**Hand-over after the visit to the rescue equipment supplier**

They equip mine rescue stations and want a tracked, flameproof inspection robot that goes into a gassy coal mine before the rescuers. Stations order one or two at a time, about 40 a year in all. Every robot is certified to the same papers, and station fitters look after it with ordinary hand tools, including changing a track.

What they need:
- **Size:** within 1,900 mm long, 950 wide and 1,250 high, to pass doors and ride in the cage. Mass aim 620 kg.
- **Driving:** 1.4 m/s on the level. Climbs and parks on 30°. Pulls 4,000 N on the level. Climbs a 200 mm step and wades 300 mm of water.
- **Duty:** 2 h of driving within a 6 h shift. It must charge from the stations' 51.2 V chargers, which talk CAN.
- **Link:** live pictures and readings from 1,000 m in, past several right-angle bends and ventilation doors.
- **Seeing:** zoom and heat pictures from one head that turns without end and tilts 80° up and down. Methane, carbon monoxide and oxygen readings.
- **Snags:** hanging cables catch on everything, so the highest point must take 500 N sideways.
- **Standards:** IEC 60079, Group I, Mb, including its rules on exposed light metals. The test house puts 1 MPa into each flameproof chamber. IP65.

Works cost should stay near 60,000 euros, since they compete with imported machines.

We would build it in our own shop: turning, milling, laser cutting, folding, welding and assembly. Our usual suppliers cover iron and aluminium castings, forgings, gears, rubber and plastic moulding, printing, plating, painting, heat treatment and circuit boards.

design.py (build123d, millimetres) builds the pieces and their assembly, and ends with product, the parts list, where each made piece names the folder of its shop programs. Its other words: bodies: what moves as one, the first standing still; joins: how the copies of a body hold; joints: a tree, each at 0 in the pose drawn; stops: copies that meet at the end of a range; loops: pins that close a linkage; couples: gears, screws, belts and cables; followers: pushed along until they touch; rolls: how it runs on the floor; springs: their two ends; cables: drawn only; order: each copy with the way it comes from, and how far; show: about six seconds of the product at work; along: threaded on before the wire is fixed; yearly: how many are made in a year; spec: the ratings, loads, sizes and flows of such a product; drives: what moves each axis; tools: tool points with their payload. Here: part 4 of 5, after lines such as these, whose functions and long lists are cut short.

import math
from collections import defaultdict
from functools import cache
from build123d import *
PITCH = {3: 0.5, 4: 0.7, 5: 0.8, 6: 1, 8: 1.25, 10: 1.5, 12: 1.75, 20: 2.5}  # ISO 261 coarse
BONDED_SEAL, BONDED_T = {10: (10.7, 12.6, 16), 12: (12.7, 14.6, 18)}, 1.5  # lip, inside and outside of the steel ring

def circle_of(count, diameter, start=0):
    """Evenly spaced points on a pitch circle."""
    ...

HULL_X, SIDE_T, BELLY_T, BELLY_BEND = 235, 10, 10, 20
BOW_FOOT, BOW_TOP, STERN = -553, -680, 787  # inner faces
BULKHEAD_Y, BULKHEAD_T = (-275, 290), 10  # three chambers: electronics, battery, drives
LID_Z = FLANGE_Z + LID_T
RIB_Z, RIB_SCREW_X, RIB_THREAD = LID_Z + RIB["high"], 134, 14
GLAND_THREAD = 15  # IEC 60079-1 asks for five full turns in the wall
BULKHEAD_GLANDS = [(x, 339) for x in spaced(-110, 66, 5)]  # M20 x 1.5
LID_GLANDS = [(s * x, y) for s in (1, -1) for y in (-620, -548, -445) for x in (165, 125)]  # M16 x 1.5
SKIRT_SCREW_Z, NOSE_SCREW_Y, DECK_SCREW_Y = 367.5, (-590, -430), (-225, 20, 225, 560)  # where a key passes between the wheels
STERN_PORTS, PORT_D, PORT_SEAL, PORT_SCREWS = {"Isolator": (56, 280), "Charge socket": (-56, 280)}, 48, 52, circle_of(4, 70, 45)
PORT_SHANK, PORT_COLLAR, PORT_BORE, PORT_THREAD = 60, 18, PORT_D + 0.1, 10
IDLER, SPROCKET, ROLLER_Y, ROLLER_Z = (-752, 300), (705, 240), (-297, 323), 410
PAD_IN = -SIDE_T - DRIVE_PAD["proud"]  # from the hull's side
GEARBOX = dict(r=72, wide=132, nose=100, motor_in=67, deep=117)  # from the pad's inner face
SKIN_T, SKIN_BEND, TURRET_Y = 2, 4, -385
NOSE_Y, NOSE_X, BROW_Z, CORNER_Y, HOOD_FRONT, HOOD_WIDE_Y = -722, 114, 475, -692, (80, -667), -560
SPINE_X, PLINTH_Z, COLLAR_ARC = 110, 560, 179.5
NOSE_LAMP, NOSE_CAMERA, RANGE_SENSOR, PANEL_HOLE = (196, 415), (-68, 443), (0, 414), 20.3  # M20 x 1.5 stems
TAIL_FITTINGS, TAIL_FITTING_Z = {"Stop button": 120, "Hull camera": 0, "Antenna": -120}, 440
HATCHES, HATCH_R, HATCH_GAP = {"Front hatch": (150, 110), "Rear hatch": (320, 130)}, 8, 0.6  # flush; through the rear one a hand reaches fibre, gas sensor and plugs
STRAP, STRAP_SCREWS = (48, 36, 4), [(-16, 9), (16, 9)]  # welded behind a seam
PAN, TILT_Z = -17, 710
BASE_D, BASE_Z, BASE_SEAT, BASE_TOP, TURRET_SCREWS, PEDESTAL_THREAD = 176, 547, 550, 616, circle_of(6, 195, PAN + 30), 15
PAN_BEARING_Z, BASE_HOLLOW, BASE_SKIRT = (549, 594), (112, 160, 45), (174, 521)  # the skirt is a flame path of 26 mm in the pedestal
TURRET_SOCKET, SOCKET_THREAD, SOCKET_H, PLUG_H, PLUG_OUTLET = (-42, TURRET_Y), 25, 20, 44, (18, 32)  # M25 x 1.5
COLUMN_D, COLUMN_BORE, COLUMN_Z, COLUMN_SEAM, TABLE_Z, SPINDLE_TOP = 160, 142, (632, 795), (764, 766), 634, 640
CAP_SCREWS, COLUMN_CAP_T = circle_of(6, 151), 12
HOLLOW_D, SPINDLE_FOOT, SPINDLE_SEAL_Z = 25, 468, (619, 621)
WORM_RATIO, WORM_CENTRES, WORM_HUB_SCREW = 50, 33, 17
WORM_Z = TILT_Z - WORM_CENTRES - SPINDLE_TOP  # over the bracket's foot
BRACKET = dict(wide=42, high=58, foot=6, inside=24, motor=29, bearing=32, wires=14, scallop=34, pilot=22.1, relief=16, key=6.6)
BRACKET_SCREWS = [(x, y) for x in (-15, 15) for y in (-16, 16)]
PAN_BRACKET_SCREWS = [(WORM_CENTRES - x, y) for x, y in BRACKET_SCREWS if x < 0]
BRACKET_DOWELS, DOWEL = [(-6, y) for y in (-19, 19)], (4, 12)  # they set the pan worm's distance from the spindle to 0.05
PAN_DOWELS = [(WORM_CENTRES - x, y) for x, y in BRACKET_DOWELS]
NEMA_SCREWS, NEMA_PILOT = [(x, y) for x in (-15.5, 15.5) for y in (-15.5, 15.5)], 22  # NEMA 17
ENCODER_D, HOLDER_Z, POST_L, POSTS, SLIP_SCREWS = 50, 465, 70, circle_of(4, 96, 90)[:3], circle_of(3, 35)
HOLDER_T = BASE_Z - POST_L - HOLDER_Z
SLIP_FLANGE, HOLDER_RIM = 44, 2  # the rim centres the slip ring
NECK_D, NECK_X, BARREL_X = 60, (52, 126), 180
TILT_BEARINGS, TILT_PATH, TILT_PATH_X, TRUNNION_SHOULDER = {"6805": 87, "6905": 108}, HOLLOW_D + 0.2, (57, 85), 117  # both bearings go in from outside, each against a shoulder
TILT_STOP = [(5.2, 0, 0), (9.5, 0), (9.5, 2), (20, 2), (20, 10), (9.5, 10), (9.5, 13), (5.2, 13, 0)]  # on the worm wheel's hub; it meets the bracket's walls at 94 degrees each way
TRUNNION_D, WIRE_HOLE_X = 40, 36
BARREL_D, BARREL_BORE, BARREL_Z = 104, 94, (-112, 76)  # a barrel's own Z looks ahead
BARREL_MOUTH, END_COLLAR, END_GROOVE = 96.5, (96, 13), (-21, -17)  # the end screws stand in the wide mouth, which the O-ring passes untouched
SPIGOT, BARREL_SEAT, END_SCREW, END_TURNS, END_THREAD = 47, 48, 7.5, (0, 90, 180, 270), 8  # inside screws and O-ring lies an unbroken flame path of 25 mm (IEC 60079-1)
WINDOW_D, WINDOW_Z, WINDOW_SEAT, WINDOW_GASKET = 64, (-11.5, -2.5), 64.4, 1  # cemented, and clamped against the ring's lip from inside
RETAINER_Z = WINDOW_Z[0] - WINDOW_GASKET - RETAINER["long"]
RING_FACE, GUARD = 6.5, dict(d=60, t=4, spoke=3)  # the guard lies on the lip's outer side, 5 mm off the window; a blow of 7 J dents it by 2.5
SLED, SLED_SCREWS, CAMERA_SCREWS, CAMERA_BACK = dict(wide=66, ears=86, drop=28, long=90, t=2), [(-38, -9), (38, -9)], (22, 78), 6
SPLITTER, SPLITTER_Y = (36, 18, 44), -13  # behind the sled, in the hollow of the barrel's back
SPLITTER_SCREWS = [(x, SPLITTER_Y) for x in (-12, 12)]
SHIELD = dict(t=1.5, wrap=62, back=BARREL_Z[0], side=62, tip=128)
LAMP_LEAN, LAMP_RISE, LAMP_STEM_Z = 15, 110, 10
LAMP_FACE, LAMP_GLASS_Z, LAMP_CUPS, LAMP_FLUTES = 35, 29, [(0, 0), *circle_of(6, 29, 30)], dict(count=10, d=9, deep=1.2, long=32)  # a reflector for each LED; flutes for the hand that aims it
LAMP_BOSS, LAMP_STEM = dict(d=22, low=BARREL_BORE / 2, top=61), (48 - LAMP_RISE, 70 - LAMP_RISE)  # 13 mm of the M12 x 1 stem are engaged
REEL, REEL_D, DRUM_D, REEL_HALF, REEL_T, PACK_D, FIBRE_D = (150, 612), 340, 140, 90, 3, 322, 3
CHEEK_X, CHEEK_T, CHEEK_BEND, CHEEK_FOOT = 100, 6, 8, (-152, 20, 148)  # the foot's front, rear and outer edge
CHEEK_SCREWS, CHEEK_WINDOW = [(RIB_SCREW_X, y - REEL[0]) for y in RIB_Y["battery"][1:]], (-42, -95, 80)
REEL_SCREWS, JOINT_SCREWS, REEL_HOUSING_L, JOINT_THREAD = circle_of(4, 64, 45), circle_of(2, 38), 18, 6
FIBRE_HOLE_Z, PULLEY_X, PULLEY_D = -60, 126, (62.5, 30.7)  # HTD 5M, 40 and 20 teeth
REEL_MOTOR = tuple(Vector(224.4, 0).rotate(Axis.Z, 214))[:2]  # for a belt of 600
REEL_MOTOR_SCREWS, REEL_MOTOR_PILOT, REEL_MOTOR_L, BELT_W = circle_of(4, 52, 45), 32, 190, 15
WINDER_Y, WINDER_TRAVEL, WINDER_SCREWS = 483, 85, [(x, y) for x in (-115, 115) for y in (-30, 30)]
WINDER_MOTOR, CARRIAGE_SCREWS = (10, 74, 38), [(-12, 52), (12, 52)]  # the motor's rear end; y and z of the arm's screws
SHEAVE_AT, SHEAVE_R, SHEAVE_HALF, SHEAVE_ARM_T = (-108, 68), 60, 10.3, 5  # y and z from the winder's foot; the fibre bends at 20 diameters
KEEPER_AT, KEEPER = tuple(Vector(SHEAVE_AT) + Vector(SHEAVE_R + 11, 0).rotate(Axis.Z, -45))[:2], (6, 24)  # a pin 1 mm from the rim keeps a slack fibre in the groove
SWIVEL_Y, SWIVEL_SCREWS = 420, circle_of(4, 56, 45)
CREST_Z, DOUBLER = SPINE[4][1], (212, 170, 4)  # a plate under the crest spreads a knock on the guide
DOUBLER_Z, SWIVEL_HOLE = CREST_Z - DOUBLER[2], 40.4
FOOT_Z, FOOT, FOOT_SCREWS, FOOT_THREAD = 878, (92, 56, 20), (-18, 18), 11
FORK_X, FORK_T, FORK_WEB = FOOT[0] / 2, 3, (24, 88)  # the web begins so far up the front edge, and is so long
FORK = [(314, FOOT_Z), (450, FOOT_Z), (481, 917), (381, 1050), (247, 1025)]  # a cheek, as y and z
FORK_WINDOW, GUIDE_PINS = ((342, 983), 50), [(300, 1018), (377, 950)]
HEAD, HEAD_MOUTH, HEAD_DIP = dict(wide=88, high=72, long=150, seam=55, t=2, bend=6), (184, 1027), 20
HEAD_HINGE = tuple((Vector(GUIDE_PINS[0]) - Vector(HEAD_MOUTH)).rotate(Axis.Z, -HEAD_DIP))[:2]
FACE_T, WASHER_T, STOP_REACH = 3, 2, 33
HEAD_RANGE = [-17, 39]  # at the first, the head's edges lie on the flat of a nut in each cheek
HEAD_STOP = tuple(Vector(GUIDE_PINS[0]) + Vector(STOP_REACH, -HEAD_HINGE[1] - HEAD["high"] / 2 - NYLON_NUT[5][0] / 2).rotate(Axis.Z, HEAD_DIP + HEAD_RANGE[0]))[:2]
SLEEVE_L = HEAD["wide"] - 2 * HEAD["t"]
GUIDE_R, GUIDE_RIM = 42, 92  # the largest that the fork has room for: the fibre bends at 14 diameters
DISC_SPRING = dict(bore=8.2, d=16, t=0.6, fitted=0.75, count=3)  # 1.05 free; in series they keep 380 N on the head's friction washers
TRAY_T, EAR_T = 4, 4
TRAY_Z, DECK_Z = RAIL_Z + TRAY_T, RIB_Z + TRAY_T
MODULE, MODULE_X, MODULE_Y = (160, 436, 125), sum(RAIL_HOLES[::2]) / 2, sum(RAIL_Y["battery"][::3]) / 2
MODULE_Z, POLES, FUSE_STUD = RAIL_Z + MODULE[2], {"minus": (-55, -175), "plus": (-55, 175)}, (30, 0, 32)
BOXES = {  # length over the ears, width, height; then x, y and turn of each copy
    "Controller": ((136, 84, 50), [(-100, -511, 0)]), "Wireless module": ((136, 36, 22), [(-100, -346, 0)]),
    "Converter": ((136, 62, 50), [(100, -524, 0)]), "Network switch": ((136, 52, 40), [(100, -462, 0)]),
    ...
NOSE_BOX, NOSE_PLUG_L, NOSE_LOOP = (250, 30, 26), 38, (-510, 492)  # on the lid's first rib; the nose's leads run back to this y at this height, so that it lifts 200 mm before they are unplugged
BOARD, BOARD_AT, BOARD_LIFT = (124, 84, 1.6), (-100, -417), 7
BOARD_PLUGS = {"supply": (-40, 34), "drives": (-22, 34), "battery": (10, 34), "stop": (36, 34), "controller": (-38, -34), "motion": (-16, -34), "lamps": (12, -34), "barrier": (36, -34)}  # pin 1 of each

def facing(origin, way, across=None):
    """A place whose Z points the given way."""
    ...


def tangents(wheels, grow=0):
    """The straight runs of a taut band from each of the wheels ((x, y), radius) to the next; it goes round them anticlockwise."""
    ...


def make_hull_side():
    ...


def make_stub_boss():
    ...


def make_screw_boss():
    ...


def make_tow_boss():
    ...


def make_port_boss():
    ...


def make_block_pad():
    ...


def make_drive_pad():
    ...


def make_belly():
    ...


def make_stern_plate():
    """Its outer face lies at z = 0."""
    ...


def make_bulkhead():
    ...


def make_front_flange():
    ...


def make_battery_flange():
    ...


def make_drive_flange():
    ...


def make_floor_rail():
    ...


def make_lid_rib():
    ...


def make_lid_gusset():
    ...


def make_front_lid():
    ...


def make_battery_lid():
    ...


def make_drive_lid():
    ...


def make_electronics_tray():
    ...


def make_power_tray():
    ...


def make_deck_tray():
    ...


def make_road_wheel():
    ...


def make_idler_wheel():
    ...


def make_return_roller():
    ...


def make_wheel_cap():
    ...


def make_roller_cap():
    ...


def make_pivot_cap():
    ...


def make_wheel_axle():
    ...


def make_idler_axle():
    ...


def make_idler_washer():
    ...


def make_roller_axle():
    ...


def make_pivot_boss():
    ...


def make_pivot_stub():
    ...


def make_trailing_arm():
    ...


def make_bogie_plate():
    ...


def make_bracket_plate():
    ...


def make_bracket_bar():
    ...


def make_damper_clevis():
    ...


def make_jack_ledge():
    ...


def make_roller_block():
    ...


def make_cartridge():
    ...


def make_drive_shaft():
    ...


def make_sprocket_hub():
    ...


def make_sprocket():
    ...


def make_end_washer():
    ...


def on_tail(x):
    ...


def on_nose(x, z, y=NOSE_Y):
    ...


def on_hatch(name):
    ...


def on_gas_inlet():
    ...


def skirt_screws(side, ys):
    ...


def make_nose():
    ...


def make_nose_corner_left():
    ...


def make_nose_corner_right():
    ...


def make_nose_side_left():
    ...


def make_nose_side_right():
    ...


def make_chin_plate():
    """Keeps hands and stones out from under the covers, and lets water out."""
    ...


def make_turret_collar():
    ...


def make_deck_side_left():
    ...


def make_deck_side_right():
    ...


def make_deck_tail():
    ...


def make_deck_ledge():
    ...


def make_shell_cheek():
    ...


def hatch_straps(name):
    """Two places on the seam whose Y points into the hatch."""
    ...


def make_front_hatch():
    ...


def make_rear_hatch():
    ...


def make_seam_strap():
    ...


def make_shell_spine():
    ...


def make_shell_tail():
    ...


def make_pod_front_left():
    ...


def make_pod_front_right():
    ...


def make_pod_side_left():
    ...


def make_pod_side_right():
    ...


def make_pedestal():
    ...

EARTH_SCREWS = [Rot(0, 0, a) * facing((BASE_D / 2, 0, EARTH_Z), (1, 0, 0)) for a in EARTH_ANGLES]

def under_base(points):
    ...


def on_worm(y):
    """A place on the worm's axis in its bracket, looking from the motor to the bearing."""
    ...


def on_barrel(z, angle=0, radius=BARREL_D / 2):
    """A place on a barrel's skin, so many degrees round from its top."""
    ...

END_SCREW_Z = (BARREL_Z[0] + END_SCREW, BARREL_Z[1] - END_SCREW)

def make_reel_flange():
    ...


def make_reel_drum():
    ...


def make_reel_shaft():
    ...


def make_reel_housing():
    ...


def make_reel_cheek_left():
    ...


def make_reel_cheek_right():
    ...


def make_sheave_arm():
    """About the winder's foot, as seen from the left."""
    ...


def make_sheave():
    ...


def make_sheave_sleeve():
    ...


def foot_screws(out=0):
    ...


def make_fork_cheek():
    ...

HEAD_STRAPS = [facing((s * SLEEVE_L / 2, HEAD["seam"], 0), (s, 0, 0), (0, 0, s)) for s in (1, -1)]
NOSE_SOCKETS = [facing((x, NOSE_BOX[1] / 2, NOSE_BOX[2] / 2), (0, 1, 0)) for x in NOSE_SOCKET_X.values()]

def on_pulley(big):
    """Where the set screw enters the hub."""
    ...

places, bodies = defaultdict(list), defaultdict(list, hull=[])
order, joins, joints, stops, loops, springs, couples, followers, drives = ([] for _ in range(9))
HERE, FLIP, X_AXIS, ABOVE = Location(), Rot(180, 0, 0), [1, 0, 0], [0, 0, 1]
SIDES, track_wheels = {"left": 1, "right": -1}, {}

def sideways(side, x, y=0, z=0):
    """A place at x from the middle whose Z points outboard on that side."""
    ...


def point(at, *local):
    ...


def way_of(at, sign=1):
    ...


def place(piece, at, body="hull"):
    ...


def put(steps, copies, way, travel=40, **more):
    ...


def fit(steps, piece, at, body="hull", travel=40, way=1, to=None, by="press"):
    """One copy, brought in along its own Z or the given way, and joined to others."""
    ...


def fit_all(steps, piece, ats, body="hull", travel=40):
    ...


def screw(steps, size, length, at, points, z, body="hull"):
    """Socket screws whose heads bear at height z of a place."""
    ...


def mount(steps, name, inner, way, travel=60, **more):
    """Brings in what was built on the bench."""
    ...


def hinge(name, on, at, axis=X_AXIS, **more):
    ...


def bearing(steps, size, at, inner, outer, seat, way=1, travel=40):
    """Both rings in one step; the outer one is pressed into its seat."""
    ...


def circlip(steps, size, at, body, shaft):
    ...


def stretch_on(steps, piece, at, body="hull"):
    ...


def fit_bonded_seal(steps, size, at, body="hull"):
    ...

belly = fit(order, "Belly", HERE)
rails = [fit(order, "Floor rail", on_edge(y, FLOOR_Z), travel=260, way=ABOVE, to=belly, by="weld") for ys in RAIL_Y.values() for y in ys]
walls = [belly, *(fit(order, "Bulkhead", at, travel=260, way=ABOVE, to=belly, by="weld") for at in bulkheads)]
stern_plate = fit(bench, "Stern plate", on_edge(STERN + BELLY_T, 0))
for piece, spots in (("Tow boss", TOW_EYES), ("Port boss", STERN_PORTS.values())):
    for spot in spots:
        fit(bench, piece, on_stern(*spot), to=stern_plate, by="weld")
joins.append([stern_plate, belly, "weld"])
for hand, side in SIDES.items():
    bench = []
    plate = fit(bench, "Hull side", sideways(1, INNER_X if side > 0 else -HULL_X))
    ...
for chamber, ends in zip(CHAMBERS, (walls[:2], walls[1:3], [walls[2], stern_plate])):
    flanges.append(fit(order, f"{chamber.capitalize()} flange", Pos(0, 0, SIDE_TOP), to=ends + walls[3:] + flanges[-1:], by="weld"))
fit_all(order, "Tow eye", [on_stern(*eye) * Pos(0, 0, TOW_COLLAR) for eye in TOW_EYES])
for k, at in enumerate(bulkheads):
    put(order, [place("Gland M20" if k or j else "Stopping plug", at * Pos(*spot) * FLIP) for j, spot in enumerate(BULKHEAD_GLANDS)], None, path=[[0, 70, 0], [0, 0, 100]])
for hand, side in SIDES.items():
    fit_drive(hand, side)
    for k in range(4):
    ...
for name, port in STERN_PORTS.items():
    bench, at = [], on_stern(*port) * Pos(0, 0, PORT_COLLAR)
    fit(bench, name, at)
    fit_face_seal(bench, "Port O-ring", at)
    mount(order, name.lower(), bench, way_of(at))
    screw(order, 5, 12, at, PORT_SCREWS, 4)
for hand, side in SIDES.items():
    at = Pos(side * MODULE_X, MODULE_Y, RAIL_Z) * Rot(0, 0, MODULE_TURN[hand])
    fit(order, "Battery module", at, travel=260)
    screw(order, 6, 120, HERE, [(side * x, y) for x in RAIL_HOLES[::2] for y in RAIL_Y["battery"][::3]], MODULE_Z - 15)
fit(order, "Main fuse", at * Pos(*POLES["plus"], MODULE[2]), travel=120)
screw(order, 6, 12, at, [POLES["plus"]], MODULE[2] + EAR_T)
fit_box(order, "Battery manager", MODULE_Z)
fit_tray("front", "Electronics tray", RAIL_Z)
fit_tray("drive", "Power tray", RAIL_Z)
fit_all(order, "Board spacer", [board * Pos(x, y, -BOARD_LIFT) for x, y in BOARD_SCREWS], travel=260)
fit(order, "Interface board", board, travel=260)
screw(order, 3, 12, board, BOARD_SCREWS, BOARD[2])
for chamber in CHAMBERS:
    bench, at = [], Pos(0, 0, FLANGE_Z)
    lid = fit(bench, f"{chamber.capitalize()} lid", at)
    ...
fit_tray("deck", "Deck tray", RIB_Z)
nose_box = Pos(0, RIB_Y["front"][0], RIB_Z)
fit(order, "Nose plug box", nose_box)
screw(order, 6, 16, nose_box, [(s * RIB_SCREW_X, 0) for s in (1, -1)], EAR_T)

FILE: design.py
# ---- fibre reel and level winder
def fit_reel():
    at, bench = sideways(1, 0, *REEL), []
    drum = fit(bench, "Reel drum", at, "reel")
    flanges = [fit(bench, "Reel flange", at * turn * Pos(0, 0, REEL_HALF), "reel", to=drum, by="weld") for turn in (HERE, FLIP)]
    shaft = fit(bench, "Reel shaft", at, "reel", 280, to=flanges, by="weld")
    put(bench, [place("Fibre pack", at * Pos(0, 0, -REEL_HALF), "reel")], None, in_place="wound")
    for hand, side in SIDES.items():
        cheek, stand = facing((side * CHEEK_X, *REEL), (side, 0, 0), (0, side, 0)), []
        fit(stand, f"Reel cheek {hand}", cheek)
        housing = fit(stand, "Reel housing", cheek * Pos(0, 0, CHEEK_T))
        screw(stand, 4, 12, cheek, REEL_SCREWS, CHEEK_T + 6)
        joins.append([bearing(stand, "6004", cheek * Pos(0, 0, 1), "reel", "hull", housing, -1), shaft, "press"])
        if side > 0:
            motor = cheek * Pos(*REEL_MOTOR)
            drive = put(stand, [place("Reel motor case", motor), place("Reel motor shaft", motor, "reel motor")], way_of(motor, -1))
            screw(stand, 5, 16, motor, REEL_MOTOR_SCREWS, CHEEK_T)
        mount(bench, f"{hand} reel cheek", stand, [side, 0, 0], 170)
    end = cheek * Pos(0, 0, CHEEK_T + REEL_HOUSING_L)
    joins.append([put(bench, [place("Rotary joint case", end), place("Rotary joint rotor", end * Pos(0, 0, -20), "reel")], way_of(end))[1], shaft, "glue"])  # retaining compound
    screw(bench, 3, 8, end, JOINT_SCREWS, 3)
    mount(order, "reel stand", bench, ABOVE, 200)
    screw(order, 6, 16, Pos(0, REEL[0]), [(s * x, y) for s in (1, -1) for x, y in CHEEK_SCREWS], RIB_Z + CHEEK_T)

    plane = at * Pos(0, 0, PULLEY_X)
    small = plane * Pos(*REEL_MOTOR)
    pulleys = [fit(order, "Reel pulley", plane, "reel"), fit(order, "Motor pulley", small, "reel motor")]
    fit(order, "Set screw M6x10", plane * on_pulley(True) * Pos(0, 0, -1), "reel")
    fit(order, "Set screw M6x8", small * on_pulley(False) * Pos(0, 0, -1), "reel motor", 15)
    belt, = put(order, [place("Reel belt", plane)], None, in_place="wound")  # an endless belt, slid on together with its two pulleys
    hinge("reel", "hull", point(at))
    hinge("reel motor", "hull", point(motor))
    couples.append({"follows": "reel motor", "drive": "reel", "between": pulleys[::-1], "belt": belt})
    drives.append({"joint": "reel", "by": drive, "rated": 3.8, "peak": 5.7, "speed": 1350, "brake": True})  # the bare drum keeps up with 1.6 m/s; the brake stops the full reel in 0.15 m, through the hub's 12 N m

    at = Pos(0, WINDER_Y, DECK_Z)
    winder = put(order, [place("Winder rail", at), place("Winder carriage", at, "level wind")], ABOVE, 120)
    screw(order, 4, 8, at, WINDER_SCREWS, EAR_T)
    joints.append({"name": "level wind", "type": "slide", "on": "hull", "moves": "level wind", "at": point(at), "axis": X_AXIS, "range": [-WINDER_TRAVEL, WINDER_TRAVEL]})
    stops.extend({"joint": "level wind", "at": s * WINDER_TRAVEL, "between": winder} for s in (1, -1))
    drives.append({"joint": "level wind", "by": winder, "rated": 60, "peak": 100, "speed": 40})

    bench, wheel, plate = [], at * sideways(1, 0, *SHEAVE_AT), at * sideways(1, SHEAVE_HALF)
    arm = fit(bench, "Sheave arm", plate, "level wind")
    fit(bench, "Keeper pin", plate * Pos(*KEEPER_AT, SHEAVE_ARM_T) * FLIP, "level wind", to=arm)
    fit(bench, "Sheave sleeve", wheel, "level wind", way=-1)
    fit(bench, "Sheave", wheel, "sheave", way=-1)
    fit(bench, "Large washer M8", wheel * FLIP * Pos(0, 0, SHEAVE_HALF), "level wind")
    screw(bench, 8, 40, wheel * FLIP, [(0, 0)], SHEAVE_HALF + WASHER_T, "level wind")
    fit(bench, "Lock nut M8", plate * Pos(*SHEAVE_AT, SHEAVE_ARM_T), "level wind")
    mount(order, "sheave", bench, ABOVE, 200)
    screw(order, 5, 16, plate, CARRIAGE_SCREWS, SHEAVE_ARM_T, "level wind")
    hinge("sheave", "level wind", point(wheel))


fit_reel()


# ---- fibre guide
def fit_straps(steps, seams, sheet, way, body="hull"):
    for seam in seams:
        fit(steps, "Seam strap", seam * Pos(0, 0, -STRAP[2]), body, 30, way, sheet, "weld")


def strap_screws(steps, seams, body="hull"):
    for seam in seams:
        fit_all(steps, "Button screw M5x10", [seam * Pos(x, y, SKIN_T) for x, y in STRAP_SCREWS], body, 15)


def fit_guide(steps):
    crest, foot, bench = Pos(0, SWIVEL_Y, DOUBLER_Z), Pos(0, SWIVEL_Y, FOOT_Z), []
    fit(steps, "Swivel bush", crest, way=-1)
    fit_all(steps, "Button screw M5x12", [crest * Pos(x, y, DOUBLER[2] + SKIN_T) for x, y in SWIVEL_SCREWS])
    pin = fit(bench, "Swivel pin", foot, "guide swivel", to=fit(bench, "Guide foot", foot, "guide swivel"), travel=60)
    fork, up_edge = [], (Vector(0, *FORK[-1]) - Vector(0, *FORK[0])).normalized()
    cheeks = [fit(fork, "Fork cheek", sideways(1, x), "guide swivel") for x in (FORK_X, -FORK_X - FORK_T)]
    fit(fork, "Fork web", facing(Vector(0, *FORK[0]) + up_edge * (FORK_WEB[0] + FORK_WEB[1] / 2), up_edge.cross(Vector(X_AXIS)), X_AXIS), "guide swivel", way=-1, to=cheeks, by="weld")
    for side in SIDES.values():
        fit(fork, "Button screw M5x10", sideways(side, FORK_X + FORK_T, *HEAD_STOP), "guide swivel")
        stop = fit(fork, "Lock nut M5", sideways(side, FORK_X, *HEAD_STOP) * Rot(0, 0, side * (HEAD_DIP + HEAD_RANGE[0])) * FLIP, "guide swivel", 20)
    mount(bench, "guide fork", fork, ABOVE, 80)
    for at in foot_screws(FORK_T):
        fit(bench, "Button screw M5x12", foot * at, "guide swivel")
    for k, centre in reversed(list(enumerate(GUIDE_PINS))):
        at, name, inner = sideways(1, 0, *centre), f"guide roller {k + 1}", []
        fit(inner, "Guide sleeve", at, "guide swivel")
        fit(inner, "Guide roller", at, name, 100)
        if k:
            mount(bench, name, inner, [0, 1, 0], 130)
        else:
            head, box = Pos(0, *HEAD_MOUTH) * Rot(HEAD_DIP, 0, 0), []
            mouth, hood = head * facing((0, 0, 0), (0, -1, 0), X_AXIS), fit(box, "Guide head", head, "guide head")
            lugs = [fit(box, "Head lug", head * sideways(1, x, *HEAD_HINGE), "guide head", way=way_of(head, -1), to=hood, by="weld") for x in (SLEEVE_L / 2, -SLEEVE_L / 2 - HEAD["t"])]
            seams, tip = [head * seam for seam in HEAD_STRAPS], []
            fit_straps(box, seams, hood, way_of(mouth), "guide head")
            fit(tip, "Guide face", mouth, "guide head", to=fit(tip, "Guide nose", head, "guide head"), by="weld")
            circlip(tip, 50, mouth * FLIP, "guide head", fit(tip, "Guide eye", mouth * Pos(0, 0, FACE_T), "guide head"))
            mount(box, "guide nose", tip, way_of(mouth))
            strap_screws(box, seams, "guide head")
            mount(box, name, inner, way_of(head, -1), 70)
            mount(bench, "guide head", box, ABOVE, 100)
        for z in [SLEEVE_L / 2 + WASHER_T, SLEEVE_L / 2][:k + 1]:
            washers = [fit(bench, "Friction washer", at * turn * Pos(0, 0, z), "guide swivel", 120, [0, 1, 0] if k else [0, -0.8, -0.6]) for turn in (HERE, FLIP)]
        screw(bench, 8, 110, at, [(0, 0)], FORK_X + FORK_T, "guide swivel")
        stack = [at * FLIP * Pos(0, 0, FORK_X + FORK_T + j * DISC_SPRING["fitted"]) for j in range(1 if k else DISC_SPRING["count"] + 1)]
        for j, (under, over) in enumerate(zip(stack, stack[1:])):
            fit(bench, "Disc spring", over * FLIP if j % 2 else under, "guide swivel", way=way_of(under))
        fit(bench, "Lock nut M8", stack[-1], "guide swivel")
        hinge(name, "guide swivel", point(at))
    mount(steps, "fibre guide", bench, ABOVE)
    circlip(steps, 25, crest * Pos(0, 0, -8.1) * FLIP, "guide swivel", pin)
    joints.insert(0, {"name": "guide swivel", "type": "hinge", "on": "hull", "moves": "guide swivel", "at": point(foot), "axis": ABOVE})
    hinge("guide head", "guide swivel", point(at), range=HEAD_RANGE, holds_by=[washers[0], lugs[0]])
    stops.append({"joint": "guide head", "at": HEAD_RANGE[0], "between": [hood, stop]})


# ---- covers, TIG-welded at their seams and ground smooth
def fit_stem(steps, piece, at, lens=None):
    put(steps, [place(piece, at), *(place(glass, at * Pos(0, 0, z)) for glass, z in lens or ())], way_of(at), 60)
    fit(steps, "Stop button nut" if piece == "Stop button" else "Panel nut", at * FLIP * Pos(0, 0, SKIN_T), travel=50 if piece == "Stop button" else 25)


def fit_covers():
    weld = lambda piece, to, way, at=HERE: fit(bench, piece, at, travel=60, way=way, to=to, by="weld")
    bench, lens = [], [("Camera glass", 8)]
    spine = weld("Shell spine", None, ABOVE)
    weld("Crest doubler", spine, [0, 0, -1], Pos(0, SWIVEL_Y, DOUBLER_Z))
    back = weld("Shell tail", spine, [0, 1, 0])
    seams, decks = {name: [on_hatch(name) * seam for seam in hatch_straps(name)] for name in HATCHES}, []
    for name, sheet in zip(HATCHES, (spine, back)):
        fit_straps(bench, seams[name], sheet, -1)
    for hand, side in SIDES.items():
        cheek = weld("Shell cheek", spine, [side, 0, 0], Pos((side - 1) * (SPINE_X + SKIN_T / 2)))
        front = weld(f"Pod front {hand}", cheek, [side, -1, 0])
        pod = weld(f"Pod side {hand}", [cheek, front, back], [side, 0, 0])
        decks.append(weld(f"Deck side {hand}", [cheek, front, pod], [0, 0, -1]))
    ledge = weld("Deck ledge", [*decks, back], [0, 0, -1])
    weld("Deck tail", [*decks, ledge], [0, 1, 0])
    for name, x in TAIL_FITTINGS.items():
        fit_stem(bench, name, on_tail(x), lens if name == "Hull camera" else None)
    fit_stem(bench, "Gas inlet", on_gas_inlet())
    fit_guide(bench)
    mount(order, "shell", bench, ABOVE, 450)  # with the turret on and looking ahead, it comes off 110 up, 140 back, then up
    for name in HATCHES:  # closed once the fibre is threaded, and the hose and the tail's three plugs are on
        fit(order, name, on_hatch(name))
        strap_screws(order, seams[name])

    bench = []
    nose = weld("Nose", None, ABOVE)
    weld("Turret collar", nose, ABOVE, Pos(0, TURRET_Y))
    for hand, side in SIDES.items():
        corner = weld(f"Nose corner {hand}", nose, [side, -1, 1])
        flank = weld(f"Nose side {hand}", [nose, corner], [side, 0, 1])
        weld("Lamp plate", [corner, flank], [0, -1, 0], HERE if side > 0 else Pos(0, 2 * CORNER_Y - SKIN_T) * Rot(0, 0, 180))
    weld("Chin plate", nose, [0, 0, -1])
    for side in SIDES.values():
        fit_stem(bench, "Nose lamp", on_nose(side * NOSE_LAMP[0], NOSE_LAMP[1], CORNER_Y), [("Nose lamp glass", 26)])
    fit_stem(bench, "Hull camera", on_nose(*NOSE_CAMERA), lens)
    fit_stem(bench, "Range sensor", on_nose(*RANGE_SENSOR), [])
    bench[-2]["put"] += [place("Range sensor eye", on_nose(*RANGE_SENSOR) * Pos(x, 0, 1)) for x in (-10, 10)]
    fit_all(order, "Nose plug", [nose_box * at for at in NOSE_SOCKETS], travel=15)  # with the nose held 200 mm up on its leads
    mount(order, "nose", bench, ABOVE, 200)
    for side in SIDES.values():
        fit_all(order, "Button screw M5x10", skirt_screws(side, NOSE_SCREW_Y + DECK_SCREW_Y), travel=12)


fit_covers()


# ---- turret
def fit_worm_drive(steps, at, carrier, name, way, travel):
    """A stepper with the worm on its shaft. The bracket's bearing takes the worm's thrust one way and a needle bearing on the motor's face the other; a shim sets the play."""
    bench, motor, rotor = [], at * on_worm(BRACKET["motor"]), f"{name} worm"
    bracket = fit(bench, "Worm bracket", at, carrier)
    if name == "tilt":
        fit(bench, "Cable bush", at, carrier, to=bracket)
    race = bearing(bench, "626", at * on_worm(-BRACKET["inside"]), rotor, carrier, bracket, -1, 70)
    unit = []
    stepper = put(unit, [place("Stepper case", motor, carrier), place("Stepper rotor", motor, rotor)], way_of(motor, -1))
    put(unit, [place("Thrust bearing washer", motor * Pos(0, 0, 2), carrier), place("Thrust bearing cage", motor * Pos(0, 0, 3), rotor)], way_of(motor))
    fit(unit, "Worm shim", motor * Pos(0, 0, 6), rotor)
    worm = fit(unit, "Worm", motor, rotor, to=race)
    fit(unit, "Set screw M3x5", motor * facing((0, 7, 12), (0, 1, 0)), rotor)
    mount(bench, rotor, unit, way_of(motor, -1), 70)
    screw(bench, 3, 8, motor, NEMA_SCREWS, BRACKET["motor"] - BRACKET["inside"], carrier)
    mount(steps, f"{name} drive", bench, way, travel)
    hinge(rotor, carrier, point(motor), way_of(motor))
    drives.append({"joint": name, "by": stepper, "rated": 5, "peak": 7.5, "speed": 40 if name == "pan" else 20, "brake": True})  # there is no brake, but the worm locks itself
    return worm


def worm_wheel_screws(steps, name, at, worm, wheel):
    first, second = (at * facing((0, 19, s * WORM_HUB_SCREW), (0, 1, 0)) for s in (-1, 1))
    screw(steps, 5, 12, first, [(0, 0)], 0, name)
    if name == "tilt":
        fit(steps, "Tilt stop", second, name, 80)
        screw(steps, 5, 25, second, [(0, 0)], TILT_STOP[-1][1], name)
    couples.append({"follows": f"{name} worm", "drive": name, "ratio": WORM_RATIO, "between": [worm, wheel], "unit": True})


def fit_encoder(steps, at, fixed, turning, seat, way):
    """Its housing and its magnet ring slide into place, and are bonded with retaining compound."""
    stator, rotor = put(steps, [place("Encoder stator", at, fixed), place("Encoder rotor", at, turning)], way_of(at, way), 25)
    joins.append([stator, seat, "glue"])
    return rotor


def barrel_steps(hand, side, at, trunnion_at):
    bench, front, back, body = [], [], [], "tilt"
    tube = fit(bench, f"Barrel {hand}", at, body)
    trunnion = fit(bench, "Trunnion", trunnion_at, body, way=-1, to=tube, by="weld")
    stem = at * on_barrel(LAMP_STEM_Z, side * LAMP_LEAN, 0)
    fit(bench, "Lamp boss", stem, body, to=tube, by="weld")
    nose, tail, sled = at * Pos(0, 0, BARREL_Z[1]), at * Pos(0, 0, BARREL_Z[0]) * Rot(0, 180, 0), at * Pos(0, 0, BARREL_Z[0] + SPIGOT)
    window = fit(front, "Window ring", nose, body)
    if side < 0:
        fit(front, "Window guard", nose * Pos(0, 0, RING_FACE - GUARD["t"]), body, to=window, by="glue")  # a blow goes into the ledge, not into the bond
    fit(front, "Glass window" if side > 0 else "Germanium window", nose * Pos(0, 0, WINDOW_Z[0]), body, 60, -1, window, "glue")
    fit(front, "Window gasket", nose * Pos(0, 0, WINDOW_Z[0] - WINDOW_GASKET), body, 60, -1)
    fit(front, "Window retainer", nose * Pos(0, 0, RETAINER_Z), body, 60, -1)
    fit(back, "Barrel back", tail, body)
    for steps, end in ((front, nose), (back, tail)):
        stretch_on(steps, "Barrel O-ring", end * Pos(0, 0, sum(END_GROOVE) / 2), body)
    unit = []
    fit(unit, "Camera sled", sled, body)
    fit(unit, "PoE splitter", sled, body, way=-1)
    screw(unit, 3, 8, sled, SPLITTER_SCREWS, SLED["t"], body)
    mount(back, f"{hand} sled", unit, way_of(sled))
    screw(back, 4, 10, sled, SLED_SCREWS, SLED["t"], body)
    fit(back, "Zoom camera" if side > 0 else "Thermal imager", sled, body, 140)
    fit_all(back, "Screw M3x8", [sled * facing((0, -SLED["drop"] - SLED["t"], z), (0, -1, 0)) for z in CAMERA_SCREWS], body)
    mount(bench, f"{hand} window", front, way_of(nose))
    mount(bench, f"{hand} camera", back, way_of(tail), 190)
    fit(bench, f"Sun shield {hand}", at, body, way=ABOVE)
    for angle, over, length in ((0, SHIELD["t"], 12), *((turn, 0, 10) for turn in END_TURNS[1:])):
        fit_all(bench, f"Button screw M5x{length}", [at * on_barrel(z, angle, BARREL_D / 2 + over) for z in END_SCREW_Z], body)
    lamp, seat, unit = at * Rot(0, 0, side * LAMP_LEAN) * Pos(0, LAMP_RISE), stem * Pos(0, 0, LAMP_BOSS["top"]), []
    put(unit, [place("Lamp head", lamp, body), place("Lamp heat sink", lamp, body), place("Lamp glass", lamp * Pos(0, 0, LAMP_GLASS_Z), body)], way_of(stem))
    fit(unit, "Lamp nut", seat * Pos(0, 0, BONDED_T), body, way=-1)  # run down on the seal once the lamp is aimed
    fit_bonded_seal(bench, 12, seat, body)
    mount(bench, f"{hand} lamp", unit, way_of(stem))
    return bench, trunnion

def fit_turret():
    base = Pos(0, TURRET_Y)
    at, bench, head = base * Rot(0, 0, PAN), [], []
    axis = {side: at * facing((0, 0, TILT_Z), (side, 0, 0), (0, side, 0)) for side in SIDES.values()}
    hinge("pan", "hull", point(base, 0, 0, BASE_TOP), ABOVE)
    hinge("tilt", "pan", point(axis[1]), way_of(axis[1]), range=[-90, 90])

    column = fit(head, "Column", at, "pan", to=fit(head, "Turntable", at, "pan"), by="weld")
    necks = {side: fit(head, "Tilt housing", axis[side], "pan", 60, to=column, by="weld") for side in axis}  # bored in line after welding
    shaft = []
    spindle = fit(shaft, "Pan spindle", at, "pan")
    stretch_on(shaft, "Spindle O-ring", at * Pos(0, 0, sum(SPINDLE_SEAL_Z) / 2), "pan")
    mount(head, "pan spindle", shaft, ABOVE, 340)
    races = {side: [bearing(head, size, axis[side] * Pos(0, 0, x), "tilt", "pan", neck, travel=50) for size, x in TILT_BEARINGS.items()] for side, neck in necks.items()}
    for side, neck in necks.items():
        fit(head, "Tilt seal", axis[side] * Pos(0, 0, NECK_X[1] - 7), "pan", to=neck)
    magnets = {1: [fit_encoder(head, axis[1] * Pos(0, 0, TILT_PATH_X[0] - 10), "pan", "tilt", necks[1], -1)], -1: []}
    worm = fit_worm_drive(head, at * Pos(0, 0, SPINDLE_TOP), "pan", "tilt", ABOVE, 170)
    screw(head, 4, 20, at, BRACKET_SCREWS, SPINDLE_TOP + BRACKET["foot"], "pan")
    wheel = fit(head, "Worm wheel", axis[1], "tilt", 120, ABOVE)
    for hand, side in SIDES.items():
        steps, trunnion = barrel_steps(hand, side, at * facing((side * BARREL_X, 0, TILT_Z), (0, -1, 0), X_AXIS), axis[side])
        mount(head, f"{hand} barrel", steps, way_of(axis[side]), 140)
        joins.extend([other, trunnion, "glue"] for other in races[side] + magnets[side])  # a sliding fit with retaining compound, so no force goes through the balls
    worm_wheel_screws(head, "tilt", axis[1], worm, wheel)
    lid, top = [], at * Pos(0, 0, COLUMN_Z[1])
    fit(lid, "Column cap", top, "pan")
    stretch_on(lid, "Column O-ring", top * Pos(0, 0, -6), "pan")
    mount(head, "column cap", lid, ABOVE)
    screw(head, 5, 16, top, CAP_SCREWS, COLUMN_CAP_T - 5.5, "pan")

    seat = fit(bench, "Turret base", base)
    for earth in EARTH_SCREWS:
        fit(bench, "Earth washer", base * earth, travel=15)
        screw(bench, 4, 8, base * earth, [(0, 0)], 1)
    stretch_on(bench, "Turret O-ring", base * Pos(0, 0, BASE_SEAT - 0.75))
    joins.extend([bearing(bench, "6006", base * Pos(0, 0, z), "pan", "hull", seat, way), spindle, "press"] for z, way in zip(PAN_BEARING_Z, (-1, 1)))
    fit(bench, "Pan seal", base * Pos(0, 0, BASE_TOP - 8), to=seat)
    mount(bench, "turret head", head, ABOVE, 170)
    circlip(bench, 30, at * Pos(0, 0, PAN_BEARING_Z[0]) * FLIP, "pan", spindle)
    for spot in under_base(PAN_DOWELS):
        fit(bench, "Dowel", base * spot * Pos(0, 0, -DOWEL[1] / 2), to=seat)
    worm = fit_worm_drive(bench, base * Pos(WORM_CENTRES, 0, BASE_Z) * Rot(0, 180, 0), "hull", "pan", [0, 0, -1], 100)
    under = base * Rot(0, 180, 0)
    screw(bench, 4, 12, under, [(-x, y) for x, y in PAN_BRACKET_SCREWS], BRACKET["foot"] - BASE_Z)
    hub = at * Pos(0, 0, BASE_Z - WORM_Z) * Rot(0, 0, 90)
    worm_wheel_screws(bench, "pan", hub, worm, fit(bench, "Worm wheel", hub, "pan", 90, -1))
    sleeve = fit(bench, "Drive sleeve", base * Pos(0, 0, SPINDLE_FOOT), "pan", way=-1, to=spindle)
    inner, shelf = [], base * Pos(0, 0, HOLDER_Z)
    disc = fit_encoder(inner, shelf * Pos(0, 0, HOLDER_T - 5), "hull", "pan", fit(inner, "Slip ring holder", shelf), 1)
    _, rotor = put(inner, [place("Slip ring stator", shelf), place("Slip ring rotor", shelf * Pos(0, 0, -29.9), "pan")], [0, 0, -1])
    screw(inner, 3, 8, under, [(-x, y) for x, y in SLIP_SCREWS], 3 - HOLDER_Z)
    fit_all(inner, "Standoff", [shelf * Pos(x, y, HOLDER_T) for x, y in POSTS])
    joins.extend([[disc, spindle, "glue"], [rotor, sleeve, "press"]])
    mount(bench, "slip ring", inner, [0, 0, -1])
    screw(bench, 5, 100, under, [(-x, y) for x, y in POSTS], HOLDER_RIM - HOLDER_Z)
    fit(order, "Turret plug", Pos(*TURRET_SOCKET, LID_Z), travel=180)  # with the turret held 200 mm up on its leads
    mount(order, "turret", bench, ABOVE, 160)
    fit_all(order, "Screw M6x20", [base * Pos(x, y, PLINTH_Z + SKIN_T - 5) for x, y in TURRET_SCREWS], travel=330)


fit_turret()


# ================================================================ cables
def cable(d, finish, *route, bend=4):
    """Straight runs joined by arcs of some diameters' radius. A name in the route says which body carries the points after it."""
    body, marks = "hull", []
    for item in route:
        body, marks = (item, marks) if isinstance(item, str) else (body, marks + [(body, Vector(*item))])
    runs = [b - a for (_, a), (_, b) in zip(marks, marks[1:])]
    legs = [0, *(bend * d * math.tan(math.radians(a.get_angle(b)) / 2) for a, b in zip(runs, runs[1:])), 0]
    room = [min(1, (run.length - 0.5) / max(a + b, 0.1)) for run, a, b in zip(runs, legs, legs[1:])]
    legs = [leg * min(room[max(k - 1, 0):k + 1]) for k, leg in enumerate(legs)]
    through = [[marks[k + end][0], [round(v, 2) for v in marks[k + end][1] + run.normalized() * legs[k + end] * (1 - 2 * end)], [round(v, 4) for v in run.normalized()]]
               for k, run in enumerate(runs) for end in (0, 1)]
    return {"d": d, "finish": finish, "through": through}


def socket(name, end, along=0, copy=0):
    (long, _, high), _ = BOXES[name]
    return point(places[name][copy], end * (long / 2 - 22), along, high + 6)


def plug(name):
    return point(places["Interface board"][0], *BOARD_PLUGS[name], BOARD[2])


def rising(start, z):
    return [start, (*start[:2], z)]


def falling(end, z):
    return [(*end[:2], z), end]


def arch(d, finish, start, end, z):
    return cable(d, finish, *rising(start, z), *falling(end, z))


def gland(k, y):
    """A point on the line through one gland of each bulkhead."""
    return BULKHEAD_GLANDS[k][0], y, BULKHEAD_GLANDS[k][1]


def through_lid(side, k, start):
    """From a socket up through a gland of the front lid, with a loop that lets the lid lift 200 mm; the four rear ones go on in lanes over the ribs."""
    (x, y), lane, loop = LID_GLANDS[k + 3 - 3 * side], side * (232 - 12 * k), 356 - 7 * k
    over = RIB_Z + 40 - 7 * k
    return [*rising(start, loop), (side * (10 + 7 * k), -600, loop), (x, y, loop), *([(x, y, over), (lane, y + 45, over), (lane, -310, RIB_Z)] if k > 1 else [(x, y, RIB_Z + 16)])]


def along_lane(side, k, start, y):
    route = through_lid(side, k, start)
    return [*route, (route[-1][0], y, route[-1][2])]


def behind(at, depth):
    """The last run into a fitting's stem."""
    return [point(at, 0, 0, -depth - 30), point(at, 0, 0, -depth)]


RED, BLACK, ORANGE, BLUE, SIGNAL = "red rubber", "black rubber", "orange rubber", "blue rubber", "grey rubber"


def power_cables():
    front, rear = BULKHEAD_Y
    modules = dict(zip(SIDES, places["Battery module"]))
    pole = lambda hand, sign: point(modules[hand], *POLES[sign], MODULE[2] + 7)
    stern = lambda name, x, z: (STERN_PORTS[name][0] + x, STERN + BELLY_T + PORT_COLLAR - 34, STERN_PORTS[name][1] + z)
    driver = lambda side, end, x: socket("Track driver", end, -side * x, (1 - side) // 2)
    yield cable(13, RED, pole("left", "plus"), pole("right", "minus"))  # the series link
    yield cable(13, RED, point(places["Main fuse"][0], *FUSE_STUD), gland(0, 560), (-68, 650, 339), (-68, 730, 292), stern("Isolator", -12, 12))
    yield cable(13, RED, stern("Isolator", 12, 12), *falling(socket("Contactor", 1, 14), 302))
    yield cable(13, BLACK, pole("left", "minus"), gland(4, pole("left", "minus")[1]), gland(4, rear + 45), *falling(driver(1, -1, 20), 348))
    yield cable(11, BLACK, *rising(driver(1, -1, -4), 368), *falling(driver(-1, -1, 0), 368))
    yield arch(8, RED, socket("Contactor", 1, -12), socket("Fuse block", -1), 286)
    yield arch(8, RED, socket("Fuse block", 1, 6), socket("Charge relay", -1, -8), 270)
    yield cable(8, RED, *rising(socket("Charge relay", 1), 270), stern("Charge socket", 0, -10))
    yield cable(8, BLACK, stern("Charge socket", 10, 12), (60, 700, 330), *falling(driver(1, 1, 5), 330))
    yield cable(4, SIGNAL, stern("Charge socket", -8, 12), (48, 700, 320), *falling(driver(1, 1, -20), 320))  # CAN to the charger
    yield cable(9, BLACK, *rising(socket("Fuse block", 1, -6), 352), (22, 440, 352), gland(3, rear + 60), gland(3, front - 40), (22, -400, 300), *falling(socket("Converter", 1, 16), 300))
    for k, side in enumerate(SIDES.values()):
        motor = lambda y, z: (side * (HULL_X + PAD_IN - GEARBOX["motor_in"]), SPROCKET[0] - GEARBOX["nose"] - y, SPROCKET[1] + z)
        yield arch(11, RED, socket("Contactor", -1, -17 * side), driver(side, 1, -11 + 5 * side), 337)
        yield arch(12, ORANGE, driver(side, 1, 17), motor(80, 72), 362)  # phases
        yield arch(5, BLACK, driver(side, 1, 25), motor(183, 64), 352)  # brake
        yield arch(6, SIGNAL, driver(side, -1, 9), motor(211, 30), 360)  # Hall sensors and encoder
        yield arch(6, SIGNAL, socket("Battery manager", side, 8), point(places["Battery module"][k], 0, side * 100, 118), 360)  # cell taps
    yield cable(9, SIGNAL, *rising(driver(-1, -1, -14), 339), gland(2, front - 40), (-22, -370, 305), *falling(plug("drives"), 305))
    yield arch(4, SIGNAL, driver(1, -1, -22), driver(-1, -1, -22), 318)  # CAN
    yield arch(4, SIGNAL, driver(-1, 1, -25), socket("Contactor", -1), 318)  # the coil's pair, on from the harness
    yield cable(6, SIGNAL, gland(1, socket("Battery manager", -1, 11)[1]), gland(1, rear + 45), (-78, 400, 310), (-78, 690, 262), *falling(socket("Charge relay", -1, 8), 262))  # its coil
    for k, side, end in ((4, 1, socket("Controller", 1, 28)), (1, -1, plug("battery"))):
        yield cable(6, SIGNAL, gland(k, socket("Battery manager", side, -11)[1]), gland(k, front - 30), *falling(end, 300))


def control_cables():
    supply = [plug("supply"), socket("Controller", -1, -28), socket("Motion relay", -1), socket("Network switch", 1, -16), socket("Wireless module", -1, 8), socket("Safety barrier", 1, 14)]
    for k, end in enumerate(supply):
        yield arch(5, RED, socket("Converter", -1, 22 - 9 * k), end, 280 + 7 * k)
    yield arch(5, RED, socket("Motion relay", 1, -8), socket("Motion driver", 1, 10), 262)
    yield arch(4, SIGNAL, plug("drives"), socket("Motion relay", 1, 8), 250)  # its coil, beside the contactor's
    yield arch(5, BLUE, socket("Controller", 1, -20), socket("Network switch", -1, -16), 268)
    yield arch(5, BLUE, socket("Wireless module", 1), socket("Network switch", -1, -6), 272)
    yield arch(4, SIGNAL, socket("Controller", 1, 0), plug("controller"), 260)
    yield arch(4, SIGNAL, plug("motion"), socket("Motion driver", -1, -14), 244)
    yield arch(4, SIGNAL, plug("barrier"), socket("Output barrier", 1, 12), 300)  # switched 24 V for its two channels
    yield arch(4, SIGNAL, socket("Safety barrier", -1, -14), socket("Controller", 1, 14), 308)  # RS-485 from the gas and range sensors
    for end in (-1, 1):
        yield arch(5, BLUE, socket("Safety barrier", end, -9), socket("Network switch", end, 4), 300)  # the hull cameras' pictures


def deck_cables():
    barrier, switched, motion = (lambda *a, name=name: socket(name, *a) for name in ("Safety barrier", "Output barrier", "Motion driver"))

    def to_box(side, k, start, end):
        route = along_lane(side, k, start, end[1] - 60)
        return [*route, (side * 140, end[1], DECK_Z + 22), (side * 140, end[1], end[2] + 30), *falling(end, end[2] + 30)]

    lamps, (turn, over) = places["Nose lamp"], NOSE_LOOP
    feeds = [(1, 0, switched(-1, -8), lamps[0]), (1, 1, barrier(1, 2), on_nose(*RANGE_SENSOR)), (-1, 1, barrier(-1, 1), on_nose(*NOSE_CAMERA)), (-1, 0, switched(-1, 8), lamps[1])]
    for (side, k, start, fitting), at in zip(feeds, places["Nose plug"]):
        *route, (x, y, _) = through_lid(side, k, start)
        yield cable(6, BLUE, *route, (x, y, over - 4), *falling(point(nose_box, side * (118 - 33 * k), 0, NOSE_BOX[2]), over - 4))
        x, _, z = end = point(at, 0, 0, NOSE_PLUG_L)
        yield cable(6, BLUE, end, (x, turn, z), (x, turn, over), (x, -640, over), *behind(fitting, 16))
    for k, (name, start, depth) in enumerate((("Stop button", plug("stop"), 47), ("Hull camera", barrier(1, 8), 16), ("Antenna", socket("Wireless module", -1, -8), 16))):
        yield cable(6, BLUE, *to_box(1, k + 2, start, socket("Plug box", 1, 14 - 14 * k)))
        at, out = on_tail(TAIL_FITTINGS[name]), socket("Plug box", -1, 14 - 14 * k)
        bend, over = point(at, 0, 0, -88), out[2] + 26 + 7 * k
        yield cable(6, BLUE, *rising(out, over), *[(out[0] - 10, bend[1], over)] * (bend[0] < 0), *falling(bend, over), point(at, 0, 0, -depth))
    for k, name, start in ((2, "Gas sensor", barrier(-1, 8)), (3, "Sounder", switched(1, -8))):
        yield cable(6, BLUE, *to_box(-1, k, start, socket(name, -1)))
    end = point(places["Winder rail"][0] * Pos(WINDER_MOTOR), -24, 0, 0)
    yield cable(6, BLACK, *along_lane(-1, 4, motion(1, -4), end[1] - 60), (-140, *end[1:]), end)
    end = point(places["Reel motor case"][0], 0, 0, -REEL_MOTOR_L - 24)
    yield cable(6, BLACK, *along_lane(-1, 5, motion(1, -12), end[1] - 120), (-172, *end[1:]), end)
    end = point(places["Rotary joint case"][0], 0, 0, 24)
    yield cable(5, BLUE, *along_lane(1, 5, socket("Network switch", -1, 19), -260), (120, -160, 455), (-140, -160, 455), (-140, 40, 462), (-140, 40, 560), (-200, 90, end[2]), (-200, *end[1:]), end, bend=5)  # a patch cord in a tough sheath
    yield cable(6, SIGNAL, *rising(socket("Gas sensor", 1), 700), *behind(on_gas_inlet(), 16))  # sampling hose, with the thermistor's pair: 0.5 l/min clears its 4 ml in half a second


def fibre():
    reel = places["Reel shaft"][0]
    yield cable(1, BLUE, "reel", *(point(reel, 0, y, z) for y, z in ((-4, -104), (-4, FIBRE_HOLE_Z + 3), (DRUM_D / 2, FIBRE_HOLE_Z + 3))), bend=20)  # the rotary joint's pigtail, which turns with the reel
    core, sheave = FIBRE_D / 2 + 0.1, Vector(WINDER_Y, DECK_Z) + Vector(SHEAVE_AT)
    wheels = [(REEL, PACK_D / 2 + core), (sheave, SHEAVE_R + core), *((pin, GUIDE_R + core) for pin in reversed(GUIDE_PINS)), (HEAD_MOUTH, 0)]
    carriers = iter(["hull", *["level wind"] * 2, *["guide swivel"] * 4, "guide head"])
    flat = lambda v: [0, round(v.X, 4), round(v.Y, 4)]
    through = [[next(carriers), flat(p), flat((b - a).normalized())] for a, b in tangents(wheels) for p in (a, b)]
    through.insert(3, ["hull", [0, SWIVEL_Y + 2, DOUBLER_Z], through[2][2]])
    yield {"d": FIBRE_D, "finish": BLUE, "through": through}


def turret_cables():
    base, head = Pos(0, TURRET_Y), places["Column"][0]
    starts = [*(socket("Motion driver", -1, along) for along in (14, 5, -4)), *(socket("Network switch", end, 12) for end in (-1, 1)), plug("lamps")]
    for k, (start, (x, y)) in enumerate(zip(starts, circle_of(6, 14))):
        yield cable(5, BLACK, *rising(start, 254 + 6 * k), *falling(point(places["Turret socket"][0], x, y, -GLAND_THREAD), 290 + 6 * k))
    for d, z, turns, ends in ((6, -3, 6, [(0, 0, LID_Z + 10), (0, 0, HOLDER_Z - 40)]), (5, 3, 4, [(WORM_CENTRES, 58, 445), (WORM_CENTRES, 58, BASE_Z - WORM_Z - 21)]),
                              (4, 0, 6, [(-70, 10, 450), (-48, -48, 450), (-48, -48, 480), (-17.7, -17.7, 480)])):  # slip ring, pan motor and pan encoder, each with a slack turn
        outlet = point(places["Turret plug"][0], 0, -PLUG_OUTLET[0], PLUG_OUTLET[1] + z)
        slack = [point(base, x, y, outlet[2] + z) for x, y in circle_of(8, 150, 236)[:turns]]
        yield cable(d, BLACK, outlet, *slack, *(point(base, *end) for end in ends))
    leads = [[point(head, x, y, z) for z in (480, 657)] for x, y in circle_of(6, 7.4)]
    yield cable(3, BLACK, "pan", *leads[1], *(point(head, *p) for p in ((38, 12, 657), (38, 48, 663), (21, 48, 663))))  # tilt motor
    yield cable(3, SIGNAL, "pan", leads[2][0], *(point(head, *p) for p in ((*circle_of(6, 7.4)[2], 663), (33, 10, 663), (33, 21, TILT_Z), (TILT_PATH_X[0] - 10, 21, TILT_Z))))  # tilt encoder
    for (hand, side), pair in zip(SIDES.items(), ((0, 5), (3, 4))):
        barrel, x = places[f"Barrel {hand}"][0], side * WIRE_HOLE_X
        stem = lambda r: point(barrel * on_barrel(LAMP_STEM_Z, side * LAMP_LEAN, r))
        sled, top = places["Camera sled"][(1 - side) // 2], SPLITTER_Y + SPLITTER[1] / 2
        yield cable(3, BLACK, "tilt", *(point(sled, 0, y, z) for y, z in ((top, -12), (14, -12), (14, CAMERA_BACK))))  # 12 V and Ethernet from the splitter
        ends = [[point(barrel, -side * 28, -2, -1.6), *(point(sled, -side * a, y, z) for a, y, z in ((28, 4, -12), (10, 14, -34), (10, top, -34)))], [*(point(barrel, -side * 33, -2, z) for z in (1.6, 46)), point(barrel * on_barrel(46, side * LAMP_LEAN, 32)), stem(32), stem(60)]]
        for lead, y, end in zip(pair, (1.6, -1.6), ends):
            slack = [point(head, x, b + y, z) for b, z in ((-12, 657), (-48, 657), (-48, 760))]
            yield cable(3, BLACK, "pan", *leads[lead], *slack[:2], "tilt", slack[2], *(point(head, x, y, z) for z in (760, TILT_Z - 2)), *end)


# The red and black cables of 8, 11 and 13 mm are single cores of 10, 35 and 50 mm2; any other is drawn as one sheath, and holds all the cores of its circuit, out and back
# Supply rails:
#   51.2 V, 100 Ah: two LiFePO4 modules in series; the left one's minus is the return, and the right one's plus has a 160 A fuse, then the isolator, which makes everything else dead
#     the load is 152 A rated and 208 A for 10 s; the cable bears 200 A for good, isolator and contactor 300 A
#     after the isolator: the contactor for the track drivers; a 15 A fuse for the converter's feed; a 50 A fuse and the charge relay for the charge socket
#     the battery manager closes that relay only while a charger answers on CAN and every cell is within its limits, so the socket's pins are dead otherwise
#   24 V, 20 A: converter, which cuts off under 44 V; for controller, switch, WiFi, safety barrier, interface board and, through the motion relay, the motion driver
#   PoE (IEEE 802.3af), 30 W: switch; to the splitter in each barrel, by its own channel of the slip ring
#   2 x 12 V, 1 A: the splitters; for the zoom camera (0.42 A) and the thermal imager (0.25 A)
#   3 x 12 V, 1 A, intrinsically safe and always on: safety barrier; for the gas sensor (0.3 A), the range sensor (0.1 A), and the two hull cameras (0.35 A)
#   2 x 12 V, 0.6 A, intrinsically safe and switched: output barrier; one for the nose lamps (0.5 A), one for the sounder (0.1 A)
#   5 V and 3.3 V: regulators on the interface board; encoders are fed by their drivers
# Drivers and inputs:
#   track motors, 72 A rated, 100 A peak: one track driver each, by 3 x 10 mm2 in silicone; their brakes (24 V, 1 A) by its brake output, encoders and Hall sensors by its feedback input
#   pan and tilt steppers (1.5 A), level wind stepper, reel motor (5.5 A, 8 A peak) with its brake, and the pan and tilt encoders: motion driver; what lies on the turret, through the slip ring
#   turret lamps (0.75 A), nose lamps and sounder: an output of the interface board each; the last two power one channel each of the output barrier
#   nose lamps, range sensor and front camera plug into the nose's plug box; stop button, rear camera and antenna into the tail's
#   gas and range sensors: Modbus on RS-485 in their supply cables, through the barrier's isolator to the controller
#   stop button and the battery manager's trip contact: in series with the coils of contactor and motion relay on the interface board, so either cuts all six drives and lets the brakes close
#   network: controller, turret cameras, hull cameras (through the barrier's isolators), WiFi module and fibre meet at the switch; CAN joins controller, interface board, drivers, battery manager and charge socket
cables = [*power_cables(), *control_cables(), *deck_cables(), *fibre(), *turret_cables()]


GREY, YELLOW, NICKEL = "#858b90 paint", "#fbe016 paint", "nickel-plated steel"
DAMPER = "coil-over oil damper, 165 between bushed eyes of 10, spring 30 N/mm preloaded to 800 N"
REAR_DAMPER = "coil-over oil damper, 165 between bushed eyes of 10, spring 80 N/mm preloaded to 1300 N"
BOGIE_DAMPER = "coil-over oil damper, 165 between bushed eyes of 10, short stroke, spring 390 N/mm preloaded to 1400 N"
GEARBOX_UNIT = "helical-bevel gearbox 36:1, 450 N m, flanged, hollow shaft 40, keyed hollow input 22"
MOTOR = "brushless servo motor 48 V 3 kW, 9.55 N m to 3000 rpm, 4200 rpm at most, with Hall sensors, 16 N m spring brake and 1024-line encoder"
STEPPER = "NEMA 17 stepper motor 42 x 38, 0.38 N m, 1.5 A"
WORM_SET = "worm reducer set, module 1, 50:1, ground steel worm and bronze wheel, finish-bored"
THRUST_BEARING = "needle thrust bearing AXK 0515 with two washers AS 0515, 5 x 15 x 4"
ENCODER = "hollow-shaft absolute encoder 25 x 50 x 10, 17 bit, 5 V"
SLIP_RING = "capsule slip ring 22 mm, 18 ways of 2 A and two Ethernet channels"
TURRET_LAMP, NOSE_LAMP_UNIT = "flameproof LED lamp 24 V 9 W", "LED lamp 12 V 3 W, Ex ib I"
HULL_CAMERA, RANGE_UNIT = "potted 2 megapixel network camera 12 V 2 W, Ex ib I", "ultrasonic range sensor 12 V, RS-485, Ex ib I"
REEL_GEAR_MOTOR = "flameproof planetary gear motor 84 mm, Ex d I, 24 V 100 W, 450 rpm, 2 N m, with encoder, spring brake and gland"
ROTARY_JOINT, WINDER = "single-mode fibre optic rotary joint", "lead screw traverse unit, 170 travel, with a flameproof 24 V stepper, Ex d I, beside it"


def thread(size, start, end, pitch=None, male=False):
    return {"male": male, "d": size, "pitch": pitch or PITCH[size], "from": list(start), "to": list(end)}


def made(material, finish, *names, **more):
    return {name: {"folder": name.lower().replace(" ", "_"), "material": material, "finish": finish, **more} for name in names}


def bought(name, material, finish, grams, **more):
    return {"bought": name, "material": material, "finish": finish, "grams": grams, **more}


def copies(name, piece):
    return [at * piece for at in places[name]]


STEM_THREAD, SHOW_RUN = thread(20, (0, 0, 0), (0, 0, -16), 1.5, True), 900

if __name__ == "__main__":
    assembly = Compound(children=[
        *copies("Hull side", make_hull_side()),  # Hull side
        places["Belly"][0] * make_belly(),  # Belly-1
        places["Stern plate"][0] * make_stern_plate(),  # Stern plate-1
        *copies("Bulkhead", make_bulkhead()),  # Bulkhead
        places["Front flange"][0] * make_front_flange(),  # Front flange-1
        places["Battery flange"][0] * make_battery_flange(),  # Battery flange-1
        places["Drive flange"][0] * make_drive_flange(),  # Drive flange-1
        *copies("Floor rail", make_floor_rail()),  # Floor rail
        *copies("Stub boss", make_stub_boss()),  # Stub boss
        *copies("Screw boss", make_screw_boss()),  # Screw boss
        *copies("Tow boss", make_tow_boss()),  # Tow boss
        *copies("Port boss", make_port_boss()),  # Port boss
        *copies("Block pad", make_block_pad()),  # Block pad
        *copies("Drive pad", make_drive_pad()),  # Drive pad
        *copies("Lid rib", make_lid_rib()),  # Lid rib
        *copies("Lid gusset", make_lid_gusset()),  # Lid gusset
        places["Front lid"][0] * make_front_lid(),  # Front lid-1
        places["Battery lid"][0] * make_battery_lid(),  # Battery lid-1
        places["Drive lid"][0] * make_drive_lid(),  # Drive lid-1
        places["Pedestal"][0] * make_pedestal(),  # Pedestal-1
        places["Electronics tray"][0] * make_electronics_tray(),  # Electronics tray-1
        places["Power tray"][0] * make_power_tray(),  # Power tray-1
        places["Deck tray"][0] * make_deck_tray(),  # Deck tray-1
        *copies("Reel flange", make_reel_flange()),  # Reel flange
        places["Reel drum"][0] * make_reel_drum(),  # Reel drum-1
        places["Reel shaft"][0] * make_reel_shaft(),  # Reel shaft-1
        places["Reel cheek left"][0] * make_reel_cheek_left(),  # Reel cheek left-1
        places["Reel cheek right"][0] * make_reel_cheek_right(),  # Reel cheek right-1
        *copies("Reel housing", make_reel_housing()),  # Reel housing
        places["Sheave arm"][0] * make_sheave_arm(),  # Sheave arm-1
        places["Sheave"][0] * make_sheave(),  # Sheave-1
        places["Sheave sleeve"][0] * make_sheave_sleeve(),  # Sheave sleeve-1
        *copies("Road wheel", make_road_wheel()),  # Road wheel
        *copies("Idler wheel", make_idler_wheel()),  # Idler wheel
        *copies("Return roller", make_return_roller()),  # Return roller
        *copies("Wheel cap", make_wheel_cap()),  # Wheel cap
        *copies("Roller cap", make_roller_cap()),  # Roller cap
        *copies("Pivot cap", make_pivot_cap()),  # Pivot cap
        *copies("Wheel axle", make_wheel_axle()),  # Wheel axle
        *copies("Idler axle", make_idler_axle()),  # Idler axle
        *copies("Idler washer", make_idler_washer()),  # Idler washer
        *copies("Roller axle", make_roller_axle()),  # Roller axle
        *copies("Pivot boss", make_pivot_boss()),  # Pivot boss
        *copies("Pivot stub", make_pivot_stub()),  # Pivot stub
        *copies("Cartridge", make_cartridge()),  # Cartridge
        *copies("Sprocket hub", make_sprocket_hub()),  # Sprocket hub
        *copies("End washer", make_end_washer()),  # End washer
        *copies("Trailing arm", make_trailing_arm()),  # Trailing arm
        *copies("Bogie plate", make_bogie_plate()),  # Bogie plate
        *copies("Bracket plate", make_bracket_plate()),  # Bracket plate
        *copies("Bracket bar", make_bracket_bar()),  # Bracket bar
        *copies("Damper clevis", make_damper_clevis()),  # Damper clevis
        *copies("Roller block", make_roller_block()),  # Roller block
        *copies("Jack ledge", make_jack_ledge()),  # Jack ledge
        *copies("Sprocket", make_sprocket()),  # Sprocket
        *copies("Drive shaft", make_drive_shaft()),  # Drive shaft
        places["Nose"][0] * make_nose(),  # Nose-1
        places["Nose corner left"][0] * make_nose_corner_left(),  # Nose corner left-1
        places["Nose corner right"][0] * make_nose_corner_right(),  # Nose corner right-1
        places["Nose side left"][0] * make_nose_side_left(),  # Nose side left-1
        places["Nose side right"][0] * make_nose_side_right(),  # Nose side right-1
        places["Chin plate"][0] * make_chin_plate(),  # Chin plate-1
        places["Turret collar"][0] * make_turret_collar(),  # Turret collar-1
        places["Deck side left"][0] * make_deck_side_left(),  # Deck side left-1
        places["Deck side right"][0] * make_deck_side_right(),  # Deck side right-1
        places["Deck tail"][0] * make_deck_tail(),  # Deck tail-1
        places["Deck ledge"][0] * make_deck_ledge(),  # Deck ledge-1
        *copies("Shell cheek", make_shell_cheek()),  # Shell cheek
        places["Shell spine"][0] * make_shell_spine(),  # Shell spine-1
        places["Shell tail"][0] * make_shell_tail(),  # Shell tail-1
        places["Front hatch"][0] * make_front_hatch(),  # Front hatch-1
        places["Rear hatch"][0] * make_rear_hatch(),  # Rear hatch-1
        *copies("Seam strap", make_seam_strap()),  # Seam strap
        places["Pod front left"][0] * make_pod_front_left(),  # Pod front left-1
        places["Pod front right"][0] * make_pod_front_right(),  # Pod front right-1
        places["Pod side left"][0] * make_pod_side_left(),  # Pod side left-1
        places["Pod side right"][0] * make_pod_side_right(),  # Pod side right-1
        *copies("Fork cheek", make_fork_cheek()),  # Fork cheek
